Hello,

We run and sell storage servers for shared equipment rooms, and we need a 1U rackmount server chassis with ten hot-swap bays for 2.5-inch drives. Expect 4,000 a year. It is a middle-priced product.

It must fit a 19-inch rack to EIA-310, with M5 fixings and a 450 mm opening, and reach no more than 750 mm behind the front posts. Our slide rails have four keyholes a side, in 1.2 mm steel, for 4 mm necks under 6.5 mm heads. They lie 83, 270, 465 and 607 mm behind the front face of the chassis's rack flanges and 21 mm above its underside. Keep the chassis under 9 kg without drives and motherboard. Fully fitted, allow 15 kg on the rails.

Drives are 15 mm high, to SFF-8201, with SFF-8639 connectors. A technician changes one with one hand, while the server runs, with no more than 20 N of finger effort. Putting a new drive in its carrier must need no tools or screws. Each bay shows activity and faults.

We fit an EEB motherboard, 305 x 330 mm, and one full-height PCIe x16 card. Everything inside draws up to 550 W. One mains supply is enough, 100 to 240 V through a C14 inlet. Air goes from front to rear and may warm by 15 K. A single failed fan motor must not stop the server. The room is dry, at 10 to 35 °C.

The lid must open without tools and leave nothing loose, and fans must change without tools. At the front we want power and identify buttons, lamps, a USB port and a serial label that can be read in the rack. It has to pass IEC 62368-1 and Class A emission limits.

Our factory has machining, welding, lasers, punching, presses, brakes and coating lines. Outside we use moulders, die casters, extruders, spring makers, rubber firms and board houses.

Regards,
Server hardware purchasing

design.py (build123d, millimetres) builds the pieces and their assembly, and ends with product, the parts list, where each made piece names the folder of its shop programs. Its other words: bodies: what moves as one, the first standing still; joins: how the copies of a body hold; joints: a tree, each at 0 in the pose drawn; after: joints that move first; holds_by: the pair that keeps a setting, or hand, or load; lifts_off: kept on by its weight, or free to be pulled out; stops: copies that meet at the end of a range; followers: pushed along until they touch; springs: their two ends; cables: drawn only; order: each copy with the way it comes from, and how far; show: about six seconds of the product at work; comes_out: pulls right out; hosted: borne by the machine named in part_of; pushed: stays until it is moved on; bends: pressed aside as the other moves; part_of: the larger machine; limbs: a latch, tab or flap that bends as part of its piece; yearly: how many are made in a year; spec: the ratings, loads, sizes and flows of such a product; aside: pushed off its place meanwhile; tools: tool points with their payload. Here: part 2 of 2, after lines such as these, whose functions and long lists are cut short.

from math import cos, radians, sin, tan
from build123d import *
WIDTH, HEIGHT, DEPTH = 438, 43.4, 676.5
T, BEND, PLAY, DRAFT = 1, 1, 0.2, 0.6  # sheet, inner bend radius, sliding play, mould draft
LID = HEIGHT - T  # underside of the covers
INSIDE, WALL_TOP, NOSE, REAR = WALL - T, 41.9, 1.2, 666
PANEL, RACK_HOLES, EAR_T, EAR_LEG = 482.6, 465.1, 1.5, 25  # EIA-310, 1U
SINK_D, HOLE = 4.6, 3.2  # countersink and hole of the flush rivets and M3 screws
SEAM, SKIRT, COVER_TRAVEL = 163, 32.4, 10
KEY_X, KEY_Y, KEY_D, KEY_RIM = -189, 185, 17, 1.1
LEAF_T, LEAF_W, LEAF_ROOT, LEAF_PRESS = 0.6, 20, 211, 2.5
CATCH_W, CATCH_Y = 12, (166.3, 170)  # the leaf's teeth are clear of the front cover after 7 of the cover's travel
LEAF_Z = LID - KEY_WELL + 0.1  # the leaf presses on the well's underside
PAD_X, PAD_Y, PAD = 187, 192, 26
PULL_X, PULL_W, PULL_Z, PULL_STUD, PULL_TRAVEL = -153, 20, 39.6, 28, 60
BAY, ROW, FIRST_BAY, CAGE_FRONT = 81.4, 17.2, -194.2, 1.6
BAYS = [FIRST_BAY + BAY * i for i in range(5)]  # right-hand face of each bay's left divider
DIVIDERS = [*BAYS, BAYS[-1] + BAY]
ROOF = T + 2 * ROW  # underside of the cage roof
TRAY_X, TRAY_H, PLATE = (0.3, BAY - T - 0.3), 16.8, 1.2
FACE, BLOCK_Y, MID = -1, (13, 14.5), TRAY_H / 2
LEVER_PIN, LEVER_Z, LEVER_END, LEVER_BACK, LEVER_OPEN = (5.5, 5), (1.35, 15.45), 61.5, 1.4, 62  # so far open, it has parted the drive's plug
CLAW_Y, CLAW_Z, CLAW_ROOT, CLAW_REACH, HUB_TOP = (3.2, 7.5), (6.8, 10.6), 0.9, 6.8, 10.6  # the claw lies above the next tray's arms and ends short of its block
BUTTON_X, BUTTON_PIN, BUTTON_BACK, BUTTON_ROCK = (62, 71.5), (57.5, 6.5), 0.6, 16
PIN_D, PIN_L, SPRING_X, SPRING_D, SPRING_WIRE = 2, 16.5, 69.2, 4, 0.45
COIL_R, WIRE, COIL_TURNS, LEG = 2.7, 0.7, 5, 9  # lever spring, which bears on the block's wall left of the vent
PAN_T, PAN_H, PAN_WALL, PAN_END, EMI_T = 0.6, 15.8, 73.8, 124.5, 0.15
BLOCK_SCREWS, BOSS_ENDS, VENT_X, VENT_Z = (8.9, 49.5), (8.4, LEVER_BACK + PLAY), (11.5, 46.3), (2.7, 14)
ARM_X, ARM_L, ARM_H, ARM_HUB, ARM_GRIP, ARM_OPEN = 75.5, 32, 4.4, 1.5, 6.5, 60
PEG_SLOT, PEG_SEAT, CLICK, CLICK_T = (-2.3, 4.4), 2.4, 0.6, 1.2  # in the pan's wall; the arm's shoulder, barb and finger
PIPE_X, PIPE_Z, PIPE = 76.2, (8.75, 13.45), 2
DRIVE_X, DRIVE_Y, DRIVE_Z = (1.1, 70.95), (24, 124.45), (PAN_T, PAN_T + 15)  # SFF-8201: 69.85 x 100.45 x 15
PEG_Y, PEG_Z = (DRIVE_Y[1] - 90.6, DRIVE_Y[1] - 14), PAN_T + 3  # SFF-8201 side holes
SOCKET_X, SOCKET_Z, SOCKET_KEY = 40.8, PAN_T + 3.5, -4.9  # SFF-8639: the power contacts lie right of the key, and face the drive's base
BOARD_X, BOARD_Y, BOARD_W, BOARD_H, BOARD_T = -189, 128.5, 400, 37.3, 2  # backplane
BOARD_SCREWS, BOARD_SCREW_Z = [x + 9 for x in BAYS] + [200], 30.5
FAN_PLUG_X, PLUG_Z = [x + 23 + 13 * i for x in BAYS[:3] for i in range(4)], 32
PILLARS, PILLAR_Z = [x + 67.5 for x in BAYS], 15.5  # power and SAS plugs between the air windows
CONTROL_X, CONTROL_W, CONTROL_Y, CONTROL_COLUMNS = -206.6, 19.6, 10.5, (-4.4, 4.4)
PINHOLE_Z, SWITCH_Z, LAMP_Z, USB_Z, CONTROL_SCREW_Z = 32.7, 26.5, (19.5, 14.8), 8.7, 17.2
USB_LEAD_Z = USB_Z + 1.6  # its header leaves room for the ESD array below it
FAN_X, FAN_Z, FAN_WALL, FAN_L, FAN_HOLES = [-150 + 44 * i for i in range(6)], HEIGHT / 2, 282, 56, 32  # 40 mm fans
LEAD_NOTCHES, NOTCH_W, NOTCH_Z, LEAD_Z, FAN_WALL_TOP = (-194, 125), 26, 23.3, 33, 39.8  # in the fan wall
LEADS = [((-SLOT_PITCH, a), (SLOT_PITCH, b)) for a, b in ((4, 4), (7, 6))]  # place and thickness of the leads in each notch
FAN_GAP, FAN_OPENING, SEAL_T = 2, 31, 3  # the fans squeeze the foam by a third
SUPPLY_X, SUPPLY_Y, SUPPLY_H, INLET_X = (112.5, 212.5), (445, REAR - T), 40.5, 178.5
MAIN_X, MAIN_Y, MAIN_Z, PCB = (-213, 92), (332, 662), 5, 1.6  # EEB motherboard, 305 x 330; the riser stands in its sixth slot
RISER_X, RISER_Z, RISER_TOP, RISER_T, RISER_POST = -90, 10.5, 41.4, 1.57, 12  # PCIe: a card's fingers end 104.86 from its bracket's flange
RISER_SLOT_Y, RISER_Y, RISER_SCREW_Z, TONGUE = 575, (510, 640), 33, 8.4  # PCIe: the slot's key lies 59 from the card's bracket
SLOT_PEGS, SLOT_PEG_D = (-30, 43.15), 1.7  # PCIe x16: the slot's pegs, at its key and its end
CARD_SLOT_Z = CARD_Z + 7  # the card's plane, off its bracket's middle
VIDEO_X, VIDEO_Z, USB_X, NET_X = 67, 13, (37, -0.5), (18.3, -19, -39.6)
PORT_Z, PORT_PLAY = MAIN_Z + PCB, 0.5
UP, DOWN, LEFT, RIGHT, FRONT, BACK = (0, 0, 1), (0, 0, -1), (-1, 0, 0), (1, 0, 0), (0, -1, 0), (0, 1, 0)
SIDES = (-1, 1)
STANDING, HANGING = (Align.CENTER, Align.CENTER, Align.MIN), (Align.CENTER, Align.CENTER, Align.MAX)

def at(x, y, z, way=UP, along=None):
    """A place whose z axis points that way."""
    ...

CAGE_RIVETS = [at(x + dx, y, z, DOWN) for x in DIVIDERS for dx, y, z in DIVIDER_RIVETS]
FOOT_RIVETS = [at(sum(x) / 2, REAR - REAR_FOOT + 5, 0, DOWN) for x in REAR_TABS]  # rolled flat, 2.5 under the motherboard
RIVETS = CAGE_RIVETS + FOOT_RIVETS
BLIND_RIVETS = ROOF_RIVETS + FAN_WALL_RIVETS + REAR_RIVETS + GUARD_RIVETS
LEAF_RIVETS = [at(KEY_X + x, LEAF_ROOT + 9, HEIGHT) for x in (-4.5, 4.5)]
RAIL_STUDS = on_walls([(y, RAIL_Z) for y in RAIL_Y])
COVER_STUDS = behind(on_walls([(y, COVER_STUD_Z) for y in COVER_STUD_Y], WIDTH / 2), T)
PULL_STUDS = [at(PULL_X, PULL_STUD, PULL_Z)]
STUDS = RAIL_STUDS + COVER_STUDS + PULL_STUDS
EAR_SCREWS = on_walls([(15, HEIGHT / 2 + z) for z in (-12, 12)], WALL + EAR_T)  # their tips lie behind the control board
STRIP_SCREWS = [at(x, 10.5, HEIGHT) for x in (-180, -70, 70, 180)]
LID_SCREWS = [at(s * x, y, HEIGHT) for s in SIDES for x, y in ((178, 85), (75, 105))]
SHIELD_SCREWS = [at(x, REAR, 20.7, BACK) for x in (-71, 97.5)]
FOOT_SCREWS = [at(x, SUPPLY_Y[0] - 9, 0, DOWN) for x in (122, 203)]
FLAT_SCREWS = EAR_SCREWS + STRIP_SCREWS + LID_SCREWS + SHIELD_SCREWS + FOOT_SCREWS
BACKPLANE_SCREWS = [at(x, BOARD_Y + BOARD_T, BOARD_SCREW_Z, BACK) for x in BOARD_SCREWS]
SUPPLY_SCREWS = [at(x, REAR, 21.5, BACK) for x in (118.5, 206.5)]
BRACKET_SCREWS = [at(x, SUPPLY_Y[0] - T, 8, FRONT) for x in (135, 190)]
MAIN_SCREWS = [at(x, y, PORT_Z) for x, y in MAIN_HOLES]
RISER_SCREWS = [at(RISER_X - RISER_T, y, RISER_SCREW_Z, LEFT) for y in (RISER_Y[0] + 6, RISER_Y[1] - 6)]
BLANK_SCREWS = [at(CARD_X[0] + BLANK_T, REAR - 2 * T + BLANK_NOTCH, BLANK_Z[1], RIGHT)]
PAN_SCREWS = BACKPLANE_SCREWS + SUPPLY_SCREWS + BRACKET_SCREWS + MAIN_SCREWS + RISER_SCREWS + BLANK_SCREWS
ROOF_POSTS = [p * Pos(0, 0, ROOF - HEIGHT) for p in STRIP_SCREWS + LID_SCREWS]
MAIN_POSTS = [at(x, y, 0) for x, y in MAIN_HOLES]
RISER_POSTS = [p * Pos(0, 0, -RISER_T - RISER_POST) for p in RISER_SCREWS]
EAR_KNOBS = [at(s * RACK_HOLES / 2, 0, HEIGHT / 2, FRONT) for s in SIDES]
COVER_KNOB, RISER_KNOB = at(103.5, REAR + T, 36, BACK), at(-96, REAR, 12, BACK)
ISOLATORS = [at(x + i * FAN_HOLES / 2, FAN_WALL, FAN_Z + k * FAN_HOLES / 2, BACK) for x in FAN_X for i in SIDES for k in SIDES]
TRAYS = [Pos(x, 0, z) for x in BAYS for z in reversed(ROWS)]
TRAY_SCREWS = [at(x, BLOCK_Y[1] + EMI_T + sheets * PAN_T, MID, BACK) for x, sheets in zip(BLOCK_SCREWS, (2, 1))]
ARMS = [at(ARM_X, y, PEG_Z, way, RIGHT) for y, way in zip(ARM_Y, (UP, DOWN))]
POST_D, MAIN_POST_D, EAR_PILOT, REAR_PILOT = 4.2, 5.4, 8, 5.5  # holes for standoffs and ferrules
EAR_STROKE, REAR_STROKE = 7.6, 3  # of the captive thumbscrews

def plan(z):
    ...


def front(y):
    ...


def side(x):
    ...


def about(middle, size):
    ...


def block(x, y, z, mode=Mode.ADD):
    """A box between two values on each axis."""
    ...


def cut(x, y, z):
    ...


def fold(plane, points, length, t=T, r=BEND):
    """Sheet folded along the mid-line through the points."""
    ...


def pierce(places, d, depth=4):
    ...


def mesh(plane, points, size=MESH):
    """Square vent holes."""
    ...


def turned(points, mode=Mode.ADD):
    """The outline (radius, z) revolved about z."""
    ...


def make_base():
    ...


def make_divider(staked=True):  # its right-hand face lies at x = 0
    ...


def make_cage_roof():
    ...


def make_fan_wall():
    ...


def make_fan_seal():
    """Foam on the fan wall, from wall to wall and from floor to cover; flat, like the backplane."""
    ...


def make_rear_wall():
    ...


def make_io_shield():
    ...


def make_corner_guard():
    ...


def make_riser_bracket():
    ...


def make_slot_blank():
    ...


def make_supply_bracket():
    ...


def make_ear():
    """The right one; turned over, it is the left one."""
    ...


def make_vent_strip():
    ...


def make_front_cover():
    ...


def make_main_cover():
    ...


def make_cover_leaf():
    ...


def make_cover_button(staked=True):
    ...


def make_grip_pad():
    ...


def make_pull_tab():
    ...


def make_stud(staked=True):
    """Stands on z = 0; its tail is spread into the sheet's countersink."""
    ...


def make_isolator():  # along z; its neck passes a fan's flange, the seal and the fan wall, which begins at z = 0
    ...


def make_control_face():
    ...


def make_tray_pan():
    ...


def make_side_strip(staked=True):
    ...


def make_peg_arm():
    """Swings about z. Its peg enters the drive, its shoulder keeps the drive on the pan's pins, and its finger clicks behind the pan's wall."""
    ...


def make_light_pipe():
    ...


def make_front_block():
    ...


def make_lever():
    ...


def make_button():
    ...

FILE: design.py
def spring_legs():
    """Root and tip of the lever spring's legs: one bears on the lever, one on the block."""
    legs = []
    for z, y, s in ((HUB_TOP + WIRE / 2, LEVER_BACK - 0.1 + WIRE / 2, -1), (HUB_TOP + WIRE * (COIL_TURNS + 0.5), BLOCK_Y[0] - WIRE / 2, 1)):
        tip = Vector(LEG, s * COIL_R)
        tip = tip.rotate(Axis.Z, turn := Vector(((tip.length**2 - (y - LEVER_PIN[1]) ** 2) ** 0.5, y - LEVER_PIN[1])).get_signed_angle(tip))
        legs.append([Vector(*LEVER_PIN, z) + p for p in (Vector(0, s * COIL_R).rotate(Axis.Z, turn), tip)])
    return legs

def make_lever_spring():
    with BuildPart() as spring:
        with BuildSketch(plan(HUB_TOP)):
            with Locations(LEVER_PIN):
                Circle(COIL_R + WIRE / 2 + 0.08)
                Circle(COIL_R - WIRE / 2 - 0.08, mode=Mode.SUBTRACT)
        extrude(amount=WIRE * (COIL_TURNS + 1))
        for root, tip in spring_legs():
            with Locations(at(*root, tip - root)):
                Cylinder(WIRE / 2 - 0.01, LEG, align=STANDING)
    return spring.part


def make_button_spring():
    with BuildPart() as spring:
        with BuildSketch():
            Circle(SPRING_D / 2)
            Circle(SPRING_D / 2 - SPRING_WIRE, mode=Mode.SUBTRACT)
        extrude(amount=BLOCK_Y[0] - BUTTON_BACK)
    return spring.part


def make_emi_spring():
    with BuildPart() as spring:
        y, shoulder = BLOCK_Y[1] + EMI_T / 2, DRIVE_Z[1] - 0.7
        block((4, 68), about(y, EMI_T), (1.3, shoulder))
        for i in range(7):  # fingers, which end before the drive; drawn free: the tray or the roof above presses them down 0.3
            fold(side(15.5 + 6 * i), [(y, shoulder - 1), (y, shoulder + 0.7), (y + 6.5, ROW - EMI_T / 2 + 0.3), (y + 9, ROW - 0.7)], 5, EMI_T, 4 * EMI_T)
        mesh(front(y), [(sum(VENT_X) / 2 + 3.9 * i, sum(VENT_Z) / 2 + 3.9 * k) for i in range(-4, 5) for k in (-1, 0, 1)], 3.3)
        pierce(TRAY_SCREWS, 2.4)
    return spring.part


# ================================================================ boards
def make_backplane():  # flat, with x and y as the body's x and z, its top toward the drives
    with BuildPart() as board:
        with BuildSketch():
            with Locations((BOARD_X, T)):
                RectangleRounded(BOARD_W, BOARD_H, 1, align=Align.MIN)
            for bays, dx, z, w, h in ((BAYS, 34.5, 14.3, 52, 8), (BAYS[1:], 1.5, 12.2, 6.5, 12.2), (BAYS[1:], 1.5, 23.8, 6.5, 5)):  # air windows
                with Locations(*[(x + dx, z) for x in bays]):
                    RectangleRounded(w, h, 2, mode=Mode.SUBTRACT)
            with Locations(*[(x, BOARD_SCREW_Z) for x in BOARD_SCREWS]):
                Circle(HOLE / 2, mode=Mode.SUBTRACT)
        extrude(amount=BOARD_T)
    return board.part


def make_control_board():  # flat, like the backplane
    with BuildPart() as board:
        with BuildSketch():
            with Locations((0.8, (T + ROOF) / 2)):
                RectangleRounded(19.4, 33.8, 1)
            with Locations((0, T)):  # room for the face's arm
                RectangleRounded(7.4, 5, 1, mode=Mode.SUBTRACT)
            with Locations((0, CONTROL_SCREW_Z)):
                Circle(1.2, mode=Mode.SUBTRACT)
        extrude(amount=PCB)
    return board.part


def make_riser_card():  # flat, with x toward the front and y = 0 at the edge of its PCIe x16 fingers
    with BuildPart() as board:
        with BuildSketch():
            with Locations((0, TONGUE)):
                Rectangle(RISER_Y[1] - RISER_Y[0], RISER_TOP - 1.4 - RISER_Z - TONGUE, align=(Align.CENTER, Align.MIN))
            Rectangle(84.3, TONGUE, align=(Align.CENTER, Align.MIN))
            with Locations((SLOT_PEGS[0], 0)):  # key
                SlotOverall(2 * TONGUE, 1.9, rotation=90, mode=Mode.SUBTRACT)
            with Locations(*[(RISER_SLOT_Y - p.position.Y, RISER_SCREW_Z - RISER_Z) for p in RISER_SCREWS]):
                Circle(HOLE / 2, mode=Mode.SUBTRACT)
            with Locations(*[(x, CARD_SLOT_Z - RISER_Z) for x in SLOT_PEGS]):
                Circle(SLOT_PEG_D / 2, mode=Mode.SUBTRACT)
        extrude(amount=RISER_T)
    return board.part


# ================================================================ bought parts and props
def cross_recess(top, size, depth):
    for x, y in ((size, size / 4), (size / 4, size)):
        cut(about(0, x), about(0, y), (top - depth, top))


def make_rivet(grip=2 * T, tail=0.5):
    with BuildPart() as rivet:
        turned([(0, 0), (SINK_D / 2, 0), (1.5, -0.8), (1.5, -grip), (2.25, -grip), (2, -grip - tail), (1, -grip - tail), (0, -grip)])
    return rivet.part


def make_flat_screw():
    with BuildPart() as screw:
        turned([(0, 0), (SINK_D / 2, 0), (1.5, -0.8), (1.5, -4), (0, -4)])
        cross_recess(0, 2.6, 0.8)
    return screw.part


def make_pan_screw(d, length, head, height):
    with BuildPart() as screw:
        turned([(0, height), (0.29 * head, height), (head / 2, 0.45 * height), (head / 2, 0), (d / 2, 0), (d / 2, 0.4 - length), (0.38 * d, -length), (0, -length)])
        cross_recess(height, head / 2, height / 2)
    return screw.part


def make_standoff(length, d=POST_D):  # self-clinching; its flush head and groove are drawn plain
    with BuildPart() as standoff:
        turned([(1.5, 0), (d / 2, 0), (d / 2, length), (1.5, length)])
    return standoff.part


def make_pin():  # its knurl stands 0.1 proud and is drawn half as high
    with BuildPart() as pin:
        Cylinder(PIN_D / 2, PIN_L, align=STANDING)
        chamfer(pin.edges().sort_by(Axis.Z)[0], 0.15)
        with BuildSketch(plan(PIN_L)):
            with PolarLocations(PIN_D / 2 - 0.1, 12):
                Rectangle(0.2, 0.2, rotation=45)
        extrude(amount=-1)
    return pin.part


def make_ferrule(thread, pilot, sheet, length):  # self-clinching; its toothed shank and groove are drawn plain
    with BuildPart() as ferrule:
        r, bore, knurl = pilot / 2, thread / 2 + 0.1, pilot / 2 + 0.045
        turned([(bore, -sheet), (knurl, -sheet), (knurl, 0), (r + 1, 0), (r + 1, 1.5), (r, 1.5), (r, length), (bore, length)])
    return ferrule.part


def make_thumbscrew(thread, pilot, d, skirt, seat, top, tip):
    with BuildPart() as screw:
        r = pilot / 2 + 0.1
        turned([(0, top), (d / 2 - 0.7, top), (d / 2, top - 0.7), (d / 2, skirt), (r, skirt), (r, seat), (thread / 2, seat), (thread / 2, tip), (0, tip)])
        with BuildSketch(plan(skirt)):  # knurl
            with PolarLocations(d / 2, 24):
                Rectangle(0.5, 0.5, rotation=45)
        extrude(amount=top - skirt, mode=Mode.SUBTRACT)
        cross_recess(top, 0.42 * d, 1.5)
    return screw.part


def make_fan():  # along z, with its outlet at z = 0
    with BuildPart() as fan:
        Cylinder(19.8, FAN_L, align=STANDING)
        with BuildSketch(*[plan(z) for z in (0, FAN_L / 2 - 2, FAN_L - 4)]):
            RectangleRounded(40, 40, 2)
            with GridLocations(FAN_HOLES, FAN_HOLES, 2, 2):
                Circle(1.7, mode=Mode.SUBTRACT)
        extrude(amount=4)
        turned([(10, 0), (19, 0), (19, FAN_L), (10, FAN_L)], Mode.SUBTRACT)
        with BuildSketch(plan(0), plan(FAN_L - 2)):  # struts
            with PolarLocations(14.5, 6):
                Rectangle(10, 1.2)
        extrude(amount=2)
    return fan.part


def make_supply():
    with BuildPart() as supply:
        y, z = SUPPLY_Y[1], T + SUPPLY_H / 2
        block(SUPPLY_X, SUPPLY_Y, (T, T + SUPPLY_H))
        with BuildSketch(front(y)):  # fan grille and its screws
            with Locations((146, z)):
                for r in (18, 12.5):
                    Circle(r)
                    Circle(r - 3.6, mode=Mode.SUBTRACT)
                Rectangle(40, 1.6, mode=Mode.SUBTRACT)
                Rectangle(1.6, 26, mode=Mode.SUBTRACT)
                with PolarLocations(16, 4, 45):
                    Rectangle(5, 1.6, mode=Mode.SUBTRACT)
                with GridLocations(FAN_HOLES, FAN_HOLES, 2, 2):
                    Circle(1)
            with Locations((195.5, z)):
                Circle(2.25)
            with Locations((200.5, 13.7)):
                Circle(1.5)
        extrude(amount=12, mode=Mode.SUBTRACT)
        with BuildSketch(front(SUPPLY_Y[0] + 12)):  # inlet slots
            with Locations((175, z + 4)):
                with GridLocations(5, 0, 13, 1):
                    Rectangle(3, 22)
        extrude(amount=12, mode=Mode.SUBTRACT)
        cut(about(INLET_X, 20), (y - 18, y), about(z, 28))
        pierce(SUPPLY_SCREWS + BRACKET_SCREWS, 3, 7)
    return supply.part

def make_inlet():
    """IEC 60320 C14, along z; x is upright."""
    with BuildPart() as inlet:
        block(about(0, 28), about(0, 20), (-18, 0))
        block(about(0, 31), about(0, 23.5), (0, 2.5))
        with BuildSketch(plan(2.5)) as recess:
            Rectangle(24.25, 16.3)
            chamfer(recess.vertices().group_by(Axis.Y)[0], 4)
        extrude(amount=-18, mode=Mode.SUBTRACT)
        for x, y, tip in ((-7, 2, -3.5), (7, 2, -3.5), (0, -2, -0.5)):
            block(about(x, 2), about(y, 4), (-16, tip))
    return inlet.part


def make_socket():  # SFF-8639 receptacle, standing on z = 0
    with BuildPart() as socket:
        Box(43, 5, 9.3, align=STANDING)
        cut(about(0, 39.4), about(0, 1.5), (4, 9.3))
        chamfer(socket.faces().sort_by(Axis.Z)[-1].inner_wires()[0].edges(), 1.2)
        cut(about(SOCKET_KEY, 7.4), (0, 2.5), (4, 9.3))  # for the plug's key
    return socket.part


def make_switch():
    with BuildPart() as switch:
        Box(6, 6, 3.5, align=STANDING)
        turned([(0, 2.2), (1.8, 2.2), (1.8, 3.5), (0, 3.5)], Mode.SUBTRACT)
    return switch.part


def make_switch_key():
    with BuildPart() as key:
        turned([(0, 2.5), (1.75, 2.5), (1.75, 5), (2.8, 5), (2.8, CONTROL_Y + 0.8), (0, CONTROL_Y + 0.8)])
        fillet(key.edges().sort_by(Axis.Z)[-1], 0.5)
    return key.part


def make_lamp_pipe():
    with BuildPart() as pipe:
        turned([(0, 1.2), (1.08, 1.2), (1.08, CONTROL_Y), (1.4, CONTROL_Y), (1.2, CONTROL_Y + 0.3), (0, CONTROL_Y + 0.3)])
        with BuildSketch(plan(CONTROL_Y)):  # its crush ribs stand 0.15 proud and are drawn as crushed
            with PolarLocations(0.85, 6):
                Circle(0.3)
        extrude(amount=-1.6)
    return pipe.part


def make_lamp():  # LED, standing on z = 0
    with BuildPart() as lamp:
        Box(1.6, 0.8, 0.6, align=STANDING)
    return lamp.part


def make_usb(rows=(0,), height=5.8, length=CONTROL_Y - PLAY):
    """USB type A sockets, along z."""
    with BuildPart() as usb:
        block(about(0, 13.2), about(0, height), (0, length))
        for y in rows:
            cut(about(0, 12.5), about(y, 5.1), (length - 9, length))
            block(about(0, 11), (y + 0.2, y + 2.05), (0, length - 0.5))
    return usb.part


def make_network_port():
    """RJ45 jack, along z."""
    with BuildPart() as port:
        block(about(0, 16.5), (0, 13.3), (0, 21))
        for width, top in ((11.9, 8.6), (6.3, 10.2), (4.06, 11.6)):
            cut(about(0, width), (1.8, top), (7, 21))
    return port.part


def make_video_port():
    """DE-15 socket, along z."""
    with BuildPart() as port:
        block(about(0, 30.8), (PORT_Z - VIDEO_Z, 5.3), (0, 12))
        with BuildSketch(plan(12)) as shell:
            Trapezoid(17, 8, 80, rotation=180)
            fillet(shell.vertices(), 2)
            with GridLocations(25, 0, 2, 1):
                RegularPolygon(2.7, 6)
                Circle(1.4, mode=Mode.SUBTRACT)
            with GridLocations(2.3, 2, 5, 3):
                Circle(0.5, mode=Mode.SUBTRACT)
        extrude(amount=6)
    return port.part


def make_motherboard():
    with BuildPart() as board:
        block(MAIN_X, MAIN_Y, (MAIN_Z, PORT_Z))
        pierce(MAIN_SCREWS, 3.9)
    return board.part


def make_card_slot():  # PCIe x16, standing on z = 0
    with BuildPart() as slot:
        Box(7.5, 89, 11.2, align=STANDING)
        cut(about(0, RISER_T), about(0, 84.7), (RISER_Z - PORT_Z, 11.2))
    return slot.part


def make_riser_slot():  # the same, with its pegs in the riser card
    with BuildPart() as slot:
        add(make_card_slot())
        with Locations(*[(0, y, 0) for y in SLOT_PEGS]):
            Cylinder((SLOT_PEG_D - PLAY) / 2, 1.4, align=HANGING)
    return slot.part


def make_drive():
    with BuildPart() as drive:
        block(DRIVE_X, DRIVE_Y, DRIVE_Z)
        chamfer(drive.edges().filter_by(Axis.Y), 0.4)
        end = DRIVE_Y[1]
        cut(about(SOCKET_X, 46), (end - 5.5, end), (DRIVE_Z[0], SOCKET_Z + 3.5))
        block(about(SOCKET_X, 39), (end - 5.5, end), about(SOCKET_Z, 1.2))  # plug
        block(about(SOCKET_X + SOCKET_KEY, 5), (end - 5.5, end), (SOCKET_Z, SOCKET_Z + 1.7))  # its key
        pierce([at(x, y, PEG_Z, RIGHT) for x in DRIVE_X for y in PEG_Y], 2.5, 3)
    return drive.part


def make_gasket():  # drawn free: the cover squeezes it to 1
    with BuildPart() as gasket:
        block((-185, -100), (REAR - 12, REAR - 8), (RISER_TOP, RISER_TOP + 1.5))
    return gasket.part


def make_shell_pad():  # earths the front USB socket's shell; drawn as the wall squeezes it, from 5
    with BuildPart() as pad:
        block((-INSIDE, CONTROL_X - 6.6), (2.5, 7.5), about(USB_Z, 5))
    return pad.part


def make_edge_trim():  # lines a notch in the fan wall
    with BuildPart() as trim:
        for y, thick, grow, mode in ((-T, T, 2, Mode.ADD), (0, T, 0, Mode.ADD), (T, T, 2, Mode.ADD), (0, 3 * T, -1, Mode.SUBTRACT)):
            with BuildSketch(front(y)):
                with Locations((0, NOTCH_Z - grow)):
                    RectangleRounded(NOTCH_W + 2 * grow, HEIGHT, 3 + grow, align=(Align.CENTER, Align.MIN))
            extrude(amount=thick / 2, both=True, mode=mode)
        split(bisect_by=plan(FAN_WALL_TOP), keep=Keep.BOTTOM)
    return trim.part


def on_control(x, z):
    return at(CONTROL_X + x, CONTROL_Y, z, FRONT, RIGHT)


def on_rear(x, z, depth):
    return at(x, REAR - 2 * T - depth, z, BACK, LEFT)


def lamp_places(row):
    """Lamps of one colour: one behind each tray's light pipe, then two on the control board."""
    return [tray * at(PIPE_X, BOARD_Y, PIPE_Z[row], FRONT, RIGHT) for tray in TRAYS] + [on_control(x, LAMP_Z[row]) for x in CONTROL_COLUMNS]


if __name__ == "__main__":
    ear, stud, rivet, isolator, fan, pin = make_ear(), make_stud(), make_rivet(), make_isolator(), make_fan(), make_pin()
    flat_screw, pan_screw, tapping_screw = make_flat_screw(), make_pan_screw(3, 5, 5.6, 2.4), make_pan_screw(2.2, 6.5, 4.2, 1.8)
    ear_ferrule, ear_screw = make_ferrule(5, EAR_PILOT, EAR_T, 10), make_thumbscrew(5, EAR_PILOT, 12, 9.5, 10 + EAR_STROKE, 20, -EAR_T)
    rear_ferrule, rear_screw = make_ferrule(3, REAR_PILOT, T, 6), make_thumbscrew(3, REAR_PILOT, 9.5, 3, 6, 10, -3.6)
    divider, pan, strip, pipe, front_block = make_divider(), make_tray_pan(), make_side_strip(), make_light_pipe(), make_front_block()
    lever, button, lever_spring, button_spring, emi_spring = make_lever(), make_button(), make_lever_spring(), make_button_spring(), make_emi_spring()
    tall_post, short_post, leaf_rivet, socket = make_standoff(LID - ROOF), make_standoff(MAIN_Z, MAIN_POST_D), make_rivet(T + LEAF_T), make_socket()
    riser_post, blind_rivet, edge_trim, arm = make_standoff(RISER_POST), make_rivet(tail=1.6), make_edge_trim(), make_peg_arm()
    switch, key, lamp, lamp_pipe, network_port, usb_stack = make_switch(), make_switch_key(), make_lamp(), make_lamp_pipe(), make_network_port(), make_usb((-4.2, 4.2), 15.6, 17)
    assembly = Compound(children=[
        make_base(),  # Base-1
        *[Pos(x, 0, 0) * divider for x in DIVIDERS],  # Divider
        make_cage_roof(),  # Cage roof-1
        make_fan_wall(),  # Fan wall-1
        at(0, FAN_WALL, 0, FRONT, RIGHT) * make_fan_seal(),  # Fan seal-1
        make_rear_wall(),  # Rear wall-1
        make_io_shield(),  # IO shield-1
        make_corner_guard(),  # Corner guard-1
        make_riser_bracket(),  # Riser bracket-1
        make_slot_blank(),  # Slot blank-1
        make_supply_bracket(),  # Supply bracket-1
        Location((0, 0, HEIGHT), (0, 180, 0)) * ear,  # Ear-1
        Location() * ear,  # Ear-2
        make_vent_strip(),  # Vent strip-1
        make_front_cover(),  # Front cover-1
        make_main_cover(),  # Main cover-1
        make_cover_leaf(),  # Cover leaf-1
        Pos(KEY_X, KEY_Y, LEAF_Z) * make_cover_button(),  # Cover button-1
        Pos(PAD_X, PAD_Y, LID) * make_grip_pad(),  # Grip pad-1
        Pos(PULL_X, 0, PULL_Z) * make_pull_tab(),  # Pull tab-1
        Pos(CONTROL_X, 0, 0) * make_control_face(),  # Control face-1
        *[place * stud for place in STUDS],  # Stud
        *[place * isolator for place in ISOLATORS],  # Isolator
        *[tray * pan for tray in TRAYS],  # Tray pan
        *[tray * strip for tray in TRAYS],  # Side strip
        *[tray * place * arm for tray in TRAYS for place in ARMS],  # Peg arm
        *[tray * pipe for tray in TRAYS],  # Light pipe
        *[tray * front_block for tray in TRAYS],  # Front block
        *[tray * lever for tray in TRAYS],  # Lever
        *[tray * button for tray in TRAYS],  # Button
        *[tray * lever_spring for tray in TRAYS],  # Lever spring
        *[tray * at(SPRING_X, BUTTON_BACK, MID, BACK) * button_spring for tray in TRAYS],  # Button spring
        *[tray * emi_spring for tray in TRAYS],  # EMI spring
        *[tray * Pos(*LEVER_PIN, MID - PIN_L / 2) * pin for tray in TRAYS],  # Lever pin
        *[tray * Pos(*BUTTON_PIN, MID - PIN_L / 2) * pin for tray in TRAYS],  # Button pin
        *[tray * place * tapping_screw for tray in TRAYS for place in TRAY_SCREWS],  # Tray screw
        at(0, BOARD_Y + BOARD_T, 0, FRONT, RIGHT) * make_backplane(),  # Backplane-1
        *[tray * at(SOCKET_X, BOARD_Y, SOCKET_Z, FRONT, RIGHT) * socket for tray in TRAYS],  # Drive socket
        on_control(0, 0) * Pos(0, 0, -PCB) * make_control_board(),  # Control board-1
        *[on_control(x, SWITCH_Z) * switch for x in CONTROL_COLUMNS],  # Switch
        *[on_control(x, SWITCH_Z) * key for x in CONTROL_COLUMNS],  # Switch key
        *[on_control(x, z) * lamp_pipe for x in CONTROL_COLUMNS for z in LAMP_Z],  # Lamp pipe
        *[place * lamp for place in lamp_places(0)],  # Green lamp
        *[place * lamp for place in lamp_places(1)],  # Amber lamp
        on_control(0, USB_Z) * make_usb(),  # USB socket-1
        at(CONTROL_X, CONTROL_Y + PCB, CONTROL_SCREW_Z, BACK) * tapping_screw,  # Control screw-1
        at(RISER_X, RISER_SLOT_Y, RISER_Z, LEFT, FRONT) * make_riser_card(),  # Riser card-1
        at(RISER_X - RISER_T, RISER_SLOT_Y, CARD_SLOT_Z, LEFT, DOWN) * make_riser_slot(),  # Riser slot-1
        make_gasket(),  # Gasket-1
        make_shell_pad(),  # Shell pad-1
        *[at(x, FAN_WALL - FAN_GAP, FAN_Z, FRONT, RIGHT) * fan for x in FAN_X],  # Fan
        make_supply(),  # Power supply-1
        at(INLET_X, SUPPLY_Y[1], T + SUPPLY_H / 2, BACK, UP) * make_inlet(),  # Mains inlet-1
        *[Pos(x, FAN_WALL + T / 2, 0) * edge_trim for x in LEAD_NOTCHES],  # Edge trim
        *[place * rivet for place in RIVETS],  # Rivet
        *[place * blind_rivet for place in BLIND_RIVETS],  # Blind rivet
        *[place * leaf_rivet for place in LEAF_RIVETS],  # Leaf rivet
        *[place * flat_screw for place in FLAT_SCREWS],  # Flat screw
        *[place * pan_screw for place in PAN_SCREWS],  # Pan screw
        *[place * tall_post for place in ROOF_POSTS],  # Roof standoff
        *[place * short_post for place in MAIN_POSTS],  # Board standoff
        *[place * riser_post for place in RISER_POSTS],  # Riser standoff
        *[place * ear_ferrule for place in EAR_KNOBS],  # Ear ferrule
        *[place * ear_screw for place in EAR_KNOBS],  # Ear thumbscrew
        *[place * rear_ferrule for place in (COVER_KNOB, RISER_KNOB)],  # Rear ferrule
        *[place * rear_screw for place in (COVER_KNOB, RISER_KNOB)],  # Rear thumbscrew
        make_motherboard(),  # Motherboard-1
        Pos(RISER_X - RISER_T / 2, RISER_SLOT_Y, PORT_Z) * make_card_slot(),  # PCIe connector-1
        on_rear(VIDEO_X, VIDEO_Z, 12) * make_video_port(),  # Video port-1
        on_rear(USB_X[0], PORT_Z + 7.8, 16) * usb_stack,  # USB 2 ports-1
        on_rear(USB_X[1], PORT_Z + 7.8, 16) * usb_stack,  # USB 3 ports-1
        *[on_rear(x, PORT_Z, 20) * network_port for x in NET_X],  # Network port
        TRAYS[2] * make_drive(),  # Drive-1
    ])


# ================================================================ product
def copies(piece, count):
    return [f"{piece}-{n + 1}" for n in range(count)]


def named(piece, places, some):
    return [f"{piece}-{places.index(place) + 1}" for place in some]


def put(names, way, travel=60):
    return {"put": names.split(", ") if isinstance(names, str) else names, "from": way, "travel": travel}


def fit(piece, places, some, way=1):
    """Steps that bring fasteners in along their axes, one step for each direction."""
    axis = lambda place: tuple(round(way * v) for v in place.z_axis.direction)
    return [put(named(piece, places, [p for p in some if axis(p) == a]), a, 12) for a in dict.fromkeys(map(axis, some))]


def joined(names, host, kind):
    return [[name, host, kind] for name in names]


def made(name, material, finish, **more):
    return {name: {"folder": name.lower().replace(" ", "_"), "material": material, "finish": finish, **more}}


def bought(name, finish, material, grams, **more):
    return {"bought": name, "finish": finish, "material": material, "grams": grams, **more}


def thread(d, pitch, start, end):
    return [{"male": True, "d": d, "pitch": pitch, "from": [0, 0, start], "to": [0, 0, end]}]


def lead(d, finish, *points):
    return {"d": d, "finish": finish, "through": [["chassis", p, way] for p, way in points]}


def in_tray(n, x, y, z=MID):
    return list((TRAYS[n - 1] * Pos(x, y, z)).position)


STEEL, PLASTIC, FILLED, BLACK, BLUE = "galvanised steel DX51D", "PC-ABS V0", "PBT-GF30 V0", "#18191b plastic", "#0f58b5 plastic"
SUPPLY, BOARD = "1U power supply 100-240 V 650 W with IEC C14 mains inlet and fuse", "EEB motherboard 305 x 330 with rear ports"
EAR_KNOB, REAR_KNOB, SWITCH = "captive thumbscrew M5, sprung", "captive thumbscrew M3, sprung", "tactile switch 6 x 6 with round key"
NUMBERS, SHOWN, LEVER_POP, EJECT, TRAY_TRAVEL, CLICK_BEND = range(1, len(TRAYS) + 1), 3, 10, 6.2, 131, 6
PLUGS, TAB_STUD = BOARD_Y + BOARD_T + 6, f"Stud-{len(STUDS)}"
DRIVE_LAMPS = [f"{colour} lamp-{n}" for colour in ("Green", "Amber") for n in NUMBERS]
FRONT_LAMPS = [f"{colour} lamp-{len(TRAYS) + n}" for colour in ("Green", "Amber") for n in (1, 2)]

product = {
    "name": "1U rack server chassis with ten 2.5 inch hot-swap bays",
    "yearly": 4000,
    "pieces": {
        **{k: v for name in ("Base", "Cage roof", "Fan wall", "Rear wall", "IO shield", "Corner guard", "Riser bracket", "Supply bracket",
                             "Front cover", "Main cover", "Tray pan") for k, v in made(name, STEEL, "zinc steel").items()},
        **made("Divider", STEEL, "zinc steel", set=True),
        **made("Slot blank", "steel DC01", "nickel"),
        **made("Ear", "steel DC01", "#18191b paint"),
        **made("Vent strip", "steel DC01", "#18191b paint"),
        **made("Cover leaf", "stainless steel 304", "stainless steel", flexible=True),
        **made("Cover button", PLASTIC, "#c9cbcd plastic", set=True),
        **made("Grip pad", "rubber EPDM", "#3a3b3d plastic"),
        **made("Pull tab", PLASTIC, BLACK, flexible=True),  # only its tongue bends
        **made("Control face", PLASTIC, BLACK),
        **made("Stud", "cold-heading steel C10C", "zinc steel", set=True),
        **made("Isolator", "silicone", "black rubber"),
        **made("Fan seal", "foam", "#2b2c2e plastic"),
        **made("Side strip", PLASTIC, BLACK, set=True),
        **made("Peg arm", "PA6 V0", BLACK),
        **made("Light pipe", "PC", "clear"),
        **made("Front block", FILLED, BLACK),
        **made("Lever", FILLED, "#bfc1c4 paint"),
        **made("Button", PLASTIC, "#bcdc3c plastic"),
        **made("Lever spring", "spring steel", "steel", flexible=True),
        **made("Button spring", "spring steel", "steel"),
        **made("EMI spring", "stainless spring steel 301", "stainless steel", flexible=True),
        **{k: v for name in ("Backplane", "Control board", "Riser card") for k, v in made(name, "FR4", "#17603a plastic").items()},
        **dict.fromkeys(("Lever pin", "Button pin"), bought("knurled pin 2 x 16.5, hardened", "steel", "steel", 0.4)),
        "Tray screw": {"bought": "TAPPING 2.2x6.5"},
        "Control screw": {"bought": "TAPPING 2.2x6.5"},
        "Pan screw": {"bought": "ISO7045 M3x5"},
        "Roof standoff": {"bought": "STANDOFF M3x7"},
        "Board standoff": bought("self-clinching standoff M3 x 5, thick wall, barrel 5.4", "zinc steel", "steel", 0.6,
                                 threads=[{"male": False, "d": 3, "pitch": 0.5, "from": [0, 0, MAIN_Z], "to": [0, 0, 0]}]),
        "Riser standoff": {"bought": "STANDOFF M3x12"},
        "Flat screw": bought("flat-head sheet screw M3 x 4, head 4.6, with locking patch", "zinc steel", "steel", 0.2, threads=thread(3, 0.5, -0.8, -4)),
        "Rivet": bought("countersunk semi-tubular rivet 3 x 4", "zinc steel", "steel", 0.2, set=True),
        "Blind rivet": bought("countersunk blind rivet 3 x 5, head 4.6", "zinc steel", "steel", 0.3, set=True),
        "Leaf rivet": bought("countersunk semi-tubular rivet 3 x 3.5", "zinc steel", "steel", 0.2, set=True),
        "Ear ferrule": bought(EAR_KNOB, "nickel", "steel", 3),
        "Ear thumbscrew": bought(EAR_KNOB, "nickel", "steel", 7, threads=thread(5, 0.8, EAR_STROKE, -EAR_T)),
        "Rear ferrule": bought(REAR_KNOB, "nickel", "steel", 1),
        "Rear thumbscrew": bought(REAR_KNOB, "nickel", "steel", 3, threads=thread(3, 0.5, -T, -3.6)),
        "Drive socket": bought("SFF-8639 receptacle, vertical", BLACK, "LCP", 3),
        "Riser slot": bought("PCIe x16 slot, vertical", BLACK, "LCP", 8),
        "Green lamp": bought("LED 1.6 x 0.8, green", "#3fae4a plastic", "PC", 0.002),
        "Amber lamp": bought("LED 1.6 x 0.8, amber", "#e39a1c plastic", "PC", 0.002),
        "Switch": bought(SWITCH, BLACK, "PA6", 0.2),
        "Switch key": bought(SWITCH, "#38393c plastic", "PA6", 0.2),
        "Lamp pipe": bought("press-fit light pipe 2.2 x 9.3", "clear", "PC", 0.05),
        "USB socket": bought("USB 3 type A socket, vertical", BLUE, "steel", 2, inside=BLACK),
        "Gasket": bought("self-adhesive EMI gasket, fabric over foam, 4 x 1.5", "#8d857a plastic", "foam", 0.3),
        "Shell pad": bought("self-adhesive EMI gasket, fabric over foam, 5 x 5", "#8d857a plastic", "foam", 0.1),
        "Edge trim": bought("clip-on edge trim for 1 mm sheet", BLACK, "PA6", 0.5),
        "Fan": bought("fan 40 x 56 counter-rotating 12 V 18 W 30 CFM 900 Pa", BLACK, "PBT", 85),

        "Power supply": bought(SUPPLY, "zinc steel", "steel", 1100, inside=BLACK,
                               threads=[{"male": False, "d": 3, "pitch": 0.5, "from": p.position, "to": (p * Pos(0, 0, -7)).position} for p in SUPPLY_SCREWS + BRACKET_SCREWS]),
        "Mains inlet": bought(SUPPLY, BLACK, "PA6", 10),
        "Motherboard": bought(BOARD, "#17603a plastic", "FR4", 900, prop=True),
        "PCIe connector": bought(BOARD, BLACK, "LCP", 8, prop=True),
        "Video port": bought(BOARD, "nickel", "steel", 8, inside=BLUE, prop=True),
        "USB 2 ports": bought(BOARD, BLACK, "steel", 5, prop=True),
        "USB 3 ports": bought(BOARD, BLUE, "steel", 5, inside=BLACK, prop=True),
        "Network port": bought(BOARD, "nickel", "steel", 5, inside=BLACK, prop=True),
        "Drive": bought("2.5 inch drive, 15 mm, SFF-8201", "#55585c paint", "aluminium", 150, prop=True),
    },
    "bodies": {
        "chassis": [],
        "cover": ["Main cover-1", "Cover leaf-1", "Cover button-1", "Grip pad-1", "Rear ferrule-1", *copies("Leaf rivet", 2), *named("Stud", STUDS, COVER_STUDS)],
        "cover screw": ["Rear thumbscrew-1"],
        "riser screw": ["Rear thumbscrew-2"],
        "pull tab": ["Pull tab-1"],
        **{f"ear screw {n}": [f"Ear thumbscrew-{n}"] for n in (1, 2)},
        **{f"key {n}": [f"Switch key-{n}"] for n in (1, 2)},
    },

    "joins": [
        *joined(named("Rivet", RIVETS, CAGE_RIVETS), "Cage roof-1", "stake"),
        *joined(named("Rivet", RIVETS, FOOT_RIVETS), "Base-1", "stake"),
        *joined(copies("Blind rivet", len(BLIND_RIVETS)) + copies("Divider", len(DIVIDERS)), "Base-1", "stake"),  # the blind rivets are upset by their mandrels
        *joined(copies("Leaf rivet", 2), "Cover leaf-1", "stake"),
        *joined(named("Stud", STUDS, RAIL_STUDS), "Base-1", "stake"),
        *joined(named("Stud", STUDS, COVER_STUDS), "Main cover-1", "stake"),
        [TAB_STUD, "Cage roof-1", "stake"],
        *joined(copies("Roof standoff", len(ROOF_POSTS)), "Cage roof-1", "press"),
        *joined(copies("Board standoff", len(MAIN_POSTS)), "Base-1", "press"),
        *joined(copies("Riser standoff", len(RISER_POSTS)), "Riser bracket-1", "press"),
        *[[f"Ear ferrule-{n}", f"Ear-{n}", "press"] for n in (1, 2)],
        ["Rear ferrule-1", "Main cover-1", "press"], ["Rear ferrule-2", "Rear wall-1", "press"],
        ["Cover button-1", "Cover leaf-1", "stake"], ["Grip pad-1", "Main cover-1", "glue"], ["Gasket-1", "Riser bracket-1", "glue"],
        ["Fan seal-1", "Fan wall-1", "glue"], ["Shell pad-1", "USB socket-1", "glue"],
        ["Control face-1", "Base-1", "snap"], *joined(copies("Edge trim", 2), "Fan wall-1", "clamp"),
        *joined(copies("Lamp pipe", 4), "Control face-1", "press"),
        *joined([*copies("Switch", 2), "USB socket-1", *FRONT_LAMPS], "Control board-1", "solder"),
        *joined(copies("Drive socket", len(TRAYS)) + DRIVE_LAMPS, "Backplane-1", "solder"),
        ["Riser slot-1", "Riser card-1", "solder"],
        *[[name, host, "snap"] for n, name in enumerate(copies("Isolator", len(ISOLATORS))) for host in ("Fan wall-1", f"Fan-{n // 4 + 1}")],
    ],
    "joints": [
        # The rear screws leave their threads after 3 and stay in their ferrules; the cover's then rides the rest of its way with the cover
        *[{"name": f"{name} screw", "type": "screw", "on": "chassis", "moves": f"{name} screw", "at": p.position, "axis": BACK, "pitch": 0.5, "range": [0, 360 * way / 0.5], "comes_out": True}
          for name, p, way in (("cover", COVER_KNOB, COVER_TRAVEL), ("riser", RISER_KNOB, REAR_STROKE))],
        {"name": "cover", "type": "slide", "on": "chassis", "moves": "cover", "at": [0, SEAM, LID], "axis": BACK, "range": [0, COVER_TRAVEL],
         "after": {"cover screw": 360 * COVER_TRAVEL / 0.5, "cover catch": LEAF_PRESS}, "lifts_off": True},
        {"name": "pull tab", "type": "slide", "on": "chassis", "moves": "pull tab", "at": [PULL_X, 0, PULL_Z], "axis": FRONT, "range": [0, PULL_TRAVEL], "holds_by": ["Pull tab-1", TAB_STUD]},
        *[{"name": f"ear screw {n}", "type": "screw", "on": "chassis", "moves": f"ear screw {n}", "at": p.position, "axis": BACK, "pitch": 0.8, "range": [0, 360 * EAR_STROKE / 0.8], "hosted": True}
          for n, p in enumerate(EAR_KNOBS, 1)],
        *[{"name": f"key {n}", "type": "slide", "on": "chassis", "moves": f"key {n}", "at": [CONTROL_X + x, 0, SWITCH_Z], "axis": BACK, "range": [0, 0.3]}
          for n, x in enumerate(CONTROL_COLUMNS, 1)],
    ],
    "limbs": [{"name": "cover catch", "of": "Cover leaf-1", "box": [[KEY_X - LEAF_W, CATCH_Y[0] - 1, LEAF_Z - 1], [KEY_X + LEAF_W, LEAF_ROOT - 1, HEIGHT]],
               "at": [KEY_X, LEAF_ROOT, LID], "axis": RIGHT, "range": [0, LEAF_PRESS], "with": ["Cover button-1"]}],
    "stops": [{"joint": "cover", "at": COVER_TRAVEL, "between": [named("Stud", STUDS, COVER_STUDS)[0], "Base-1"]},
              {"joint": "pull tab", "at": PULL_TRAVEL, "between": ["Pull tab-1", TAB_STUD]},
              {"joint": "cover catch", "at": LEAF_PRESS, "between": ["Cover button-1", "Main cover-1"]}],
    "springs": [],
    "followers": [],
    "bends": [["Pull tab-1", TAB_STUD]],
    "cables": [  # fan, supply and control leads; the buyer adds the data cables
        *[lead(2.4, "black rubber", ([FAN_X[n // 2] + 17 * SIDES[n % 2], FAN_WALL - FAN_L - FAN_GAP, FAN_Z + 10], FRONT), ([x, PLUGS, PLUG_Z], FRONT)) for n, x in enumerate(FAN_PLUG_X)],
        *[lead(d, finish, ([LEAD_NOTCHES[1] + dx, SUPPLY_Y[0], LEAD_Z], FRONT), ([LEAD_NOTCHES[1] + dx, FAN_WALL, LEAD_Z], FRONT), ([LEAD_NOTCHES[1] + dx, FAN_WALL - FAN_L, LEAD_Z], FRONT),
               ([x, PLUGS + 4, PILLAR_Z], FRONT)) for (dx, d), finish, x in zip(LEADS[1], ("#d8b21a plastic", "#b3261e plastic"), PILLARS[1::2])],
        lead(11, "black rubber", ([SUPPLY_X[0] + 8, SUPPLY_Y[0], 21], FRONT), ([SUPPLY_X[0], SUPPLY_Y[0] - 35, 21], (-1, -1, 0)), ([MAIN_X[1] - 20, SUPPLY_Y[0] - 60, PORT_Z], DOWN)),
        *[lead(d, "black rubber", ([CONTROL_X, CONTROL_Y + PCB + 2, z], BACK), ([CONTROL_X, BOARD_Y, z], BACK), ([LEAD_NOTCHES[0] + dx, FAN_WALL, LEAD_Z], BACK),
               ([LEAD_NOTCHES[0] + dx, MAIN_Y[0] + 25, PORT_Z], DOWN)) for z, (dx, d) in zip((SWITCH_Z, USB_LEAD_Z), LEADS[0])],
    ],
    "order": [
        put("Base-1", UP),
        *fit("Stud", STUDS, RAIL_STUDS), put(copies("Board standoff", len(MAIN_POSTS)), DOWN),
        {"group": "cage", "steps": [put("Cage roof-1", UP), put(copies("Roof standoff", len(ROOF_POSTS)), DOWN), put("Pull tab-1", UP), *fit("Stud", STUDS, PULL_STUDS),
                                    put(copies("Divider", len(DIVIDERS)), DOWN), put(named("Rivet", RIVETS, CAGE_RIVETS), DOWN)]},
        {"group": "rear", "steps": [put("Rear wall-1", UP), put("Rear ferrule-2, Rear thumbscrew-2", BACK)]},
        put("@cage", UP), put("Fan wall-1, Corner guard-1", UP), put("@rear", BACK),
        *fit("Blind rivet", BLIND_RIVETS, BLIND_RIVETS), *fit("Rivet", RIVETS, FOOT_RIVETS), put(copies("Edge trim", 2), UP),
        {"put": ["Fan seal-1"], "path": [[0, -10, 0], [0, 0, 50]]},
        {"group": "controls", "steps": [put("Control board-1", FRONT), put(FRONT_LAMPS, FRONT), put("Switch-1, Switch-2, Switch key-1, Switch key-2, USB socket-1", FRONT), put("Shell pad-1", LEFT), put("Control face-1", FRONT),
                                        put(copies("Lamp pipe", 4), FRONT), put("Control screw-1", BACK)]},
        put("@controls", FRONT), put("Vent strip-1", FRONT), *fit("Flat screw", FLAT_SCREWS, STRIP_SCREWS),
        *[{"group": f"ear {n}", "steps": [put(f"Ear-{n}", UP), put(f"Ear ferrule-{n}, Ear thumbscrew-{n}", FRONT)]} for n in (1, 2)],
        put("@ear 1, @ear 2", FRONT), *fit("Flat screw", FLAT_SCREWS, EAR_SCREWS),
        {"group": "backplane", "steps": [put("Backplane-1", UP), put(copies("Drive socket", len(TRAYS)) + DRIVE_LAMPS, FRONT)]},
        {"put": ["@backplane"], "path": [[0, 0, 3.2], [0, 20, 0], [0, 0, 50]]}, *fit("Pan screw", PAN_SCREWS, BACKPLANE_SCREWS),
        *[step for n in range(len(FAN_X)) for step in (
            {"group": f"fan {n + 1}", "steps": [put(f"Fan-{n + 1}", UP), put(copies("Isolator", 4 * n + 4)[-4:], BACK)]},
            {"put": [f"@fan {n + 1}"], "path": [[0, -18, 0], [0, 0, 50]]})],
        {"group": "supply", "steps": [put("Power supply-1, Mains inlet-1", UP), put("Supply bracket-1", FRONT), *fit("Pan screw", PAN_SCREWS, BRACKET_SCREWS)]},
        {"put": ["@supply"], "path": [[0, -20, 0], [0, 0, 50]]}, *fit("Pan screw", PAN_SCREWS, SUPPLY_SCREWS),
        put("IO shield-1", UP), *fit("Flat screw", FLAT_SCREWS, FOOT_SCREWS + SHIELD_SCREWS),
        {"put": ["Motherboard-1", "PCIe connector-1", "Video port-1", "USB 2 ports-1", "USB 3 ports-1", *copies("Network port", 3)], "path": [[0, -12, 0], [0, 0, 50]]},
        *fit("Pan screw", PAN_SCREWS, MAIN_SCREWS),
        {"group": "riser", "steps": [put("Riser bracket-1", UP), put(copies("Riser standoff", 2), RIGHT), put("Riser card-1", LEFT), put("Riser slot-1", LEFT),
                                     *fit("Pan screw", PAN_SCREWS, RISER_SCREWS), put("Slot blank-1", LEFT, 130), put("Gasket-1", UP)]},
        {**put("@riser", UP), "aside": {"Rear thumbscrew-2": [0, REAR_STROKE, 0]}}, *fit("Pan screw", PAN_SCREWS, BLANK_SCREWS),
        put("Front cover-1", UP), *fit("Flat screw", FLAT_SCREWS, LID_SCREWS),
        {"group": "cover", "steps": [put("Main cover-1", UP), *fit("Stud", STUDS, COVER_STUDS), put("Cover leaf-1", DOWN), put(copies("Leaf rivet", 2), UP), put("Cover button-1, Grip pad-1", UP),
                                     put("Rear ferrule-1, Rear thumbscrew-1", BACK)]},
        {"put": ["@cover"], "path": [[0, COVER_TRAVEL, 0], [0, 0, 40]]},
    ],
    "show": [{"light": True, "seconds": 0.5},
             *[{"move": {f"button {SHOWN}": button, f"lever {SHOWN}": lever, f"tray {SHOWN}": tray}, "seconds": seconds} for button, lever, tray, seconds in (
                 (BUTTON_ROCK, 0, 0, 0.3), (BUTTON_ROCK, LEVER_POP, 0, 0.2), (0, LEVER_OPEN, EJECT, 0.7), (0, LEVER_OPEN, 110, 1.5),
                 (0, LEVER_OPEN, EJECT, 1.5), (BUTTON_ROCK, LEVER_POP, 0, 0.6), (BUTTON_ROCK, 0, 0, 0.4), (0, 0, 0, 0.3))]],
    "part_of": "19 inch server rack",
    "spec": {
        "size": [PANEL, None, HEIGHT], "grams": 7320, "volts": 230, "watts": 650,  # the mass is that of the chassis alone
        "mates": [["Ear-1", "rack 19 1U"], ["Tray pan-3", "drive 2.5 bay"], ["Fan wall-1", "fan 40 seat"], ["Mains inlet-1", "C14"], ["Slot blank-1", "PCIe bracket"]],
        "swap": {"pull": FRONT, "grip": f"Lever-{SHOWN}", "release": f"button {SHOWN}", "tools": False},
        "work": [{"drive": f"lever {SHOWN}", "by": "finger", "out": f"tray {SHOWN}", "travel": 5.2, "newtons": 45}],
        "air": {"in": FRONT, "watts": 550, "rise": 15},
    },
}

for n in NUMBERS:  # the ten trays
    pan, strip, pipe, front_block, lever, button, lever_spring, button_spring, emi_spring, lever_pin, button_pin = (f"{piece}-{n}" for piece in (
        "Tray pan", "Side strip", "Light pipe", "Front block", "Lever", "Button", "Lever spring", "Button spring", "EMI spring", "Lever pin", "Button pin"))
    screws, arms, drive, divider = copies("Tray screw", 2 * n)[-2:], copies("Peg arm", 2 * n)[-2:], ["Drive-1"] * (n == SHOWN), f"Divider-{(n + 1) // 2}"
    (_, lever_tip), (_, block_tip) = spring_legs()
    product["bodies"] |= {f"tray {n}": [pan, strip, pipe, front_block, lever_spring, button_spring, emi_spring, lever_pin, button_pin, *screws, *drive],
                          f"lever {n}": [lever], f"button {n}": [button]}
    product["joins"] += [[strip, pan, "stake"], [lever_pin, front_block, "press"], [button_pin, front_block, "press"]]
    product["joints"] += [
        {"name": f"tray {n}", "type": "slide", "on": "chassis", "moves": f"tray {n}", "at": in_tray(n, 40, 0), "axis": FRONT, "range": [0, TRAY_TRAVEL], "comes_out": True,
         "after": {f"button {n}": BUTTON_ROCK, f"lever {n}": LEVER_OPEN}},  # the button may be let go once the lever is out
        {"name": f"lever {n}", "type": "hinge", "on": f"tray {n}", "moves": f"lever {n}", "at": in_tray(n, *LEVER_PIN), "axis": DOWN, "range": [0, LEVER_OPEN],
         "after": {f"button {n}": BUTTON_ROCK}, "holds_by": [button, lever]},
        {"name": f"button {n}", "type": "hinge", "on": f"tray {n}", "moves": f"button {n}", "at": in_tray(n, *BUTTON_PIN), "axis": UP, "range": [0, BUTTON_ROCK]}]
    product["stops"] += [{"joint": f"lever {n}", "at": LEVER_OPEN, "between": [lever, front_block]}, {"joint": f"button {n}", "at": BUTTON_ROCK, "between": [button, front_block]}]
    product["followers"] += [{"joint": f"tray {n}", "between": [lever, divider], "pushed": True}]
    product["springs"] += [{"copy": lever_spring, "from": [f"tray {n}", in_tray(n, *block_tip)], "to": [f"lever {n}", in_tray(n, *lever_tip)]},
                           {"copy": button_spring, "from": [f"tray {n}", in_tray(n, SPRING_X, BLOCK_Y[0])], "to": [f"button {n}", in_tray(n, SPRING_X, BUTTON_BACK)]}]
    for k, (arm, place) in enumerate(zip(arms, ARMS), 1):  # the arms' hinges are listed for the tray that holds a drive
        if not drive:
            product["bodies"][f"tray {n}"].append(arm)
            product["joins"].append([arm, pan, "snap"])
            continue
        root, axis = (TRAY_X[1] - 1.4 - ARM_X, PEG_SLOT[1] - CLICK_T / 2 - ARM_L), place.z_axis.direction
        product["bodies"][f"peg arm {k}"] = [arm]
        product["limbs"].append({"name": f"arm click {k}", "of": arm, "box": [[-5, root[1] - 1, -ARM_H / 2], [root[0], root[1] + 1.5, ARM_H / 2]],
                                 "at": in_tray(n, *(place * Pos(*root)).position), "axis": axis, "range": [0, CLICK_BEND]})
        product["joints"].append({"name": f"peg arm {k}", "type": "hinge", "on": f"tray {n}", "moves": f"peg arm {k}", "at": in_tray(n, *place.position), "axis": axis, "range": [0, ARM_OPEN],
                                  "after": {f"button {n}": BUTTON_ROCK, f"lever {n}": LEVER_OPEN, f"tray {n}": TRAY_TRAVEL, f"arm click {k}": CLICK_BEND}, "holds_by": [arm, pan]})
        product["stops"].append({"joint": f"peg arm {k}", "at": ARM_OPEN, "between": [arm, strip]})
    product["order"] += [
        {"group": f"strip {n}", "steps": [put(strip, UP), put(arms, LEFT)]},
        {"group": f"lever {n}", "steps": [put(lever, UP), put(lever_spring, UP)]},
        {"group": f"tray {n}", "steps": [put(pan, UP), put(emi_spring, FRONT), put(front_block, FRONT), put(screws, BACK, 12), put(pipe, BACK),
                                         *[{"put": drive, "path": [[1.4, 0, 0], [0, 0, 30]]}] * len(drive), put(f"@strip {n}", RIGHT),  # in use, the drive goes in between the opened arms
                                         put(button_spring, FRONT), put(button, FRONT), {"put": [f"@lever {n}"], "path": [[-1.6, 0, 0], [0, -30, 0]]},
                                         put([lever_pin, button_pin], UP)]}]
product["order"] += [put([f"@tray {n}" for n in NUMBERS[row::2]], FRONT, TRAY_TRAVEL) for row in (1, 0)]  # they go in with their levers open
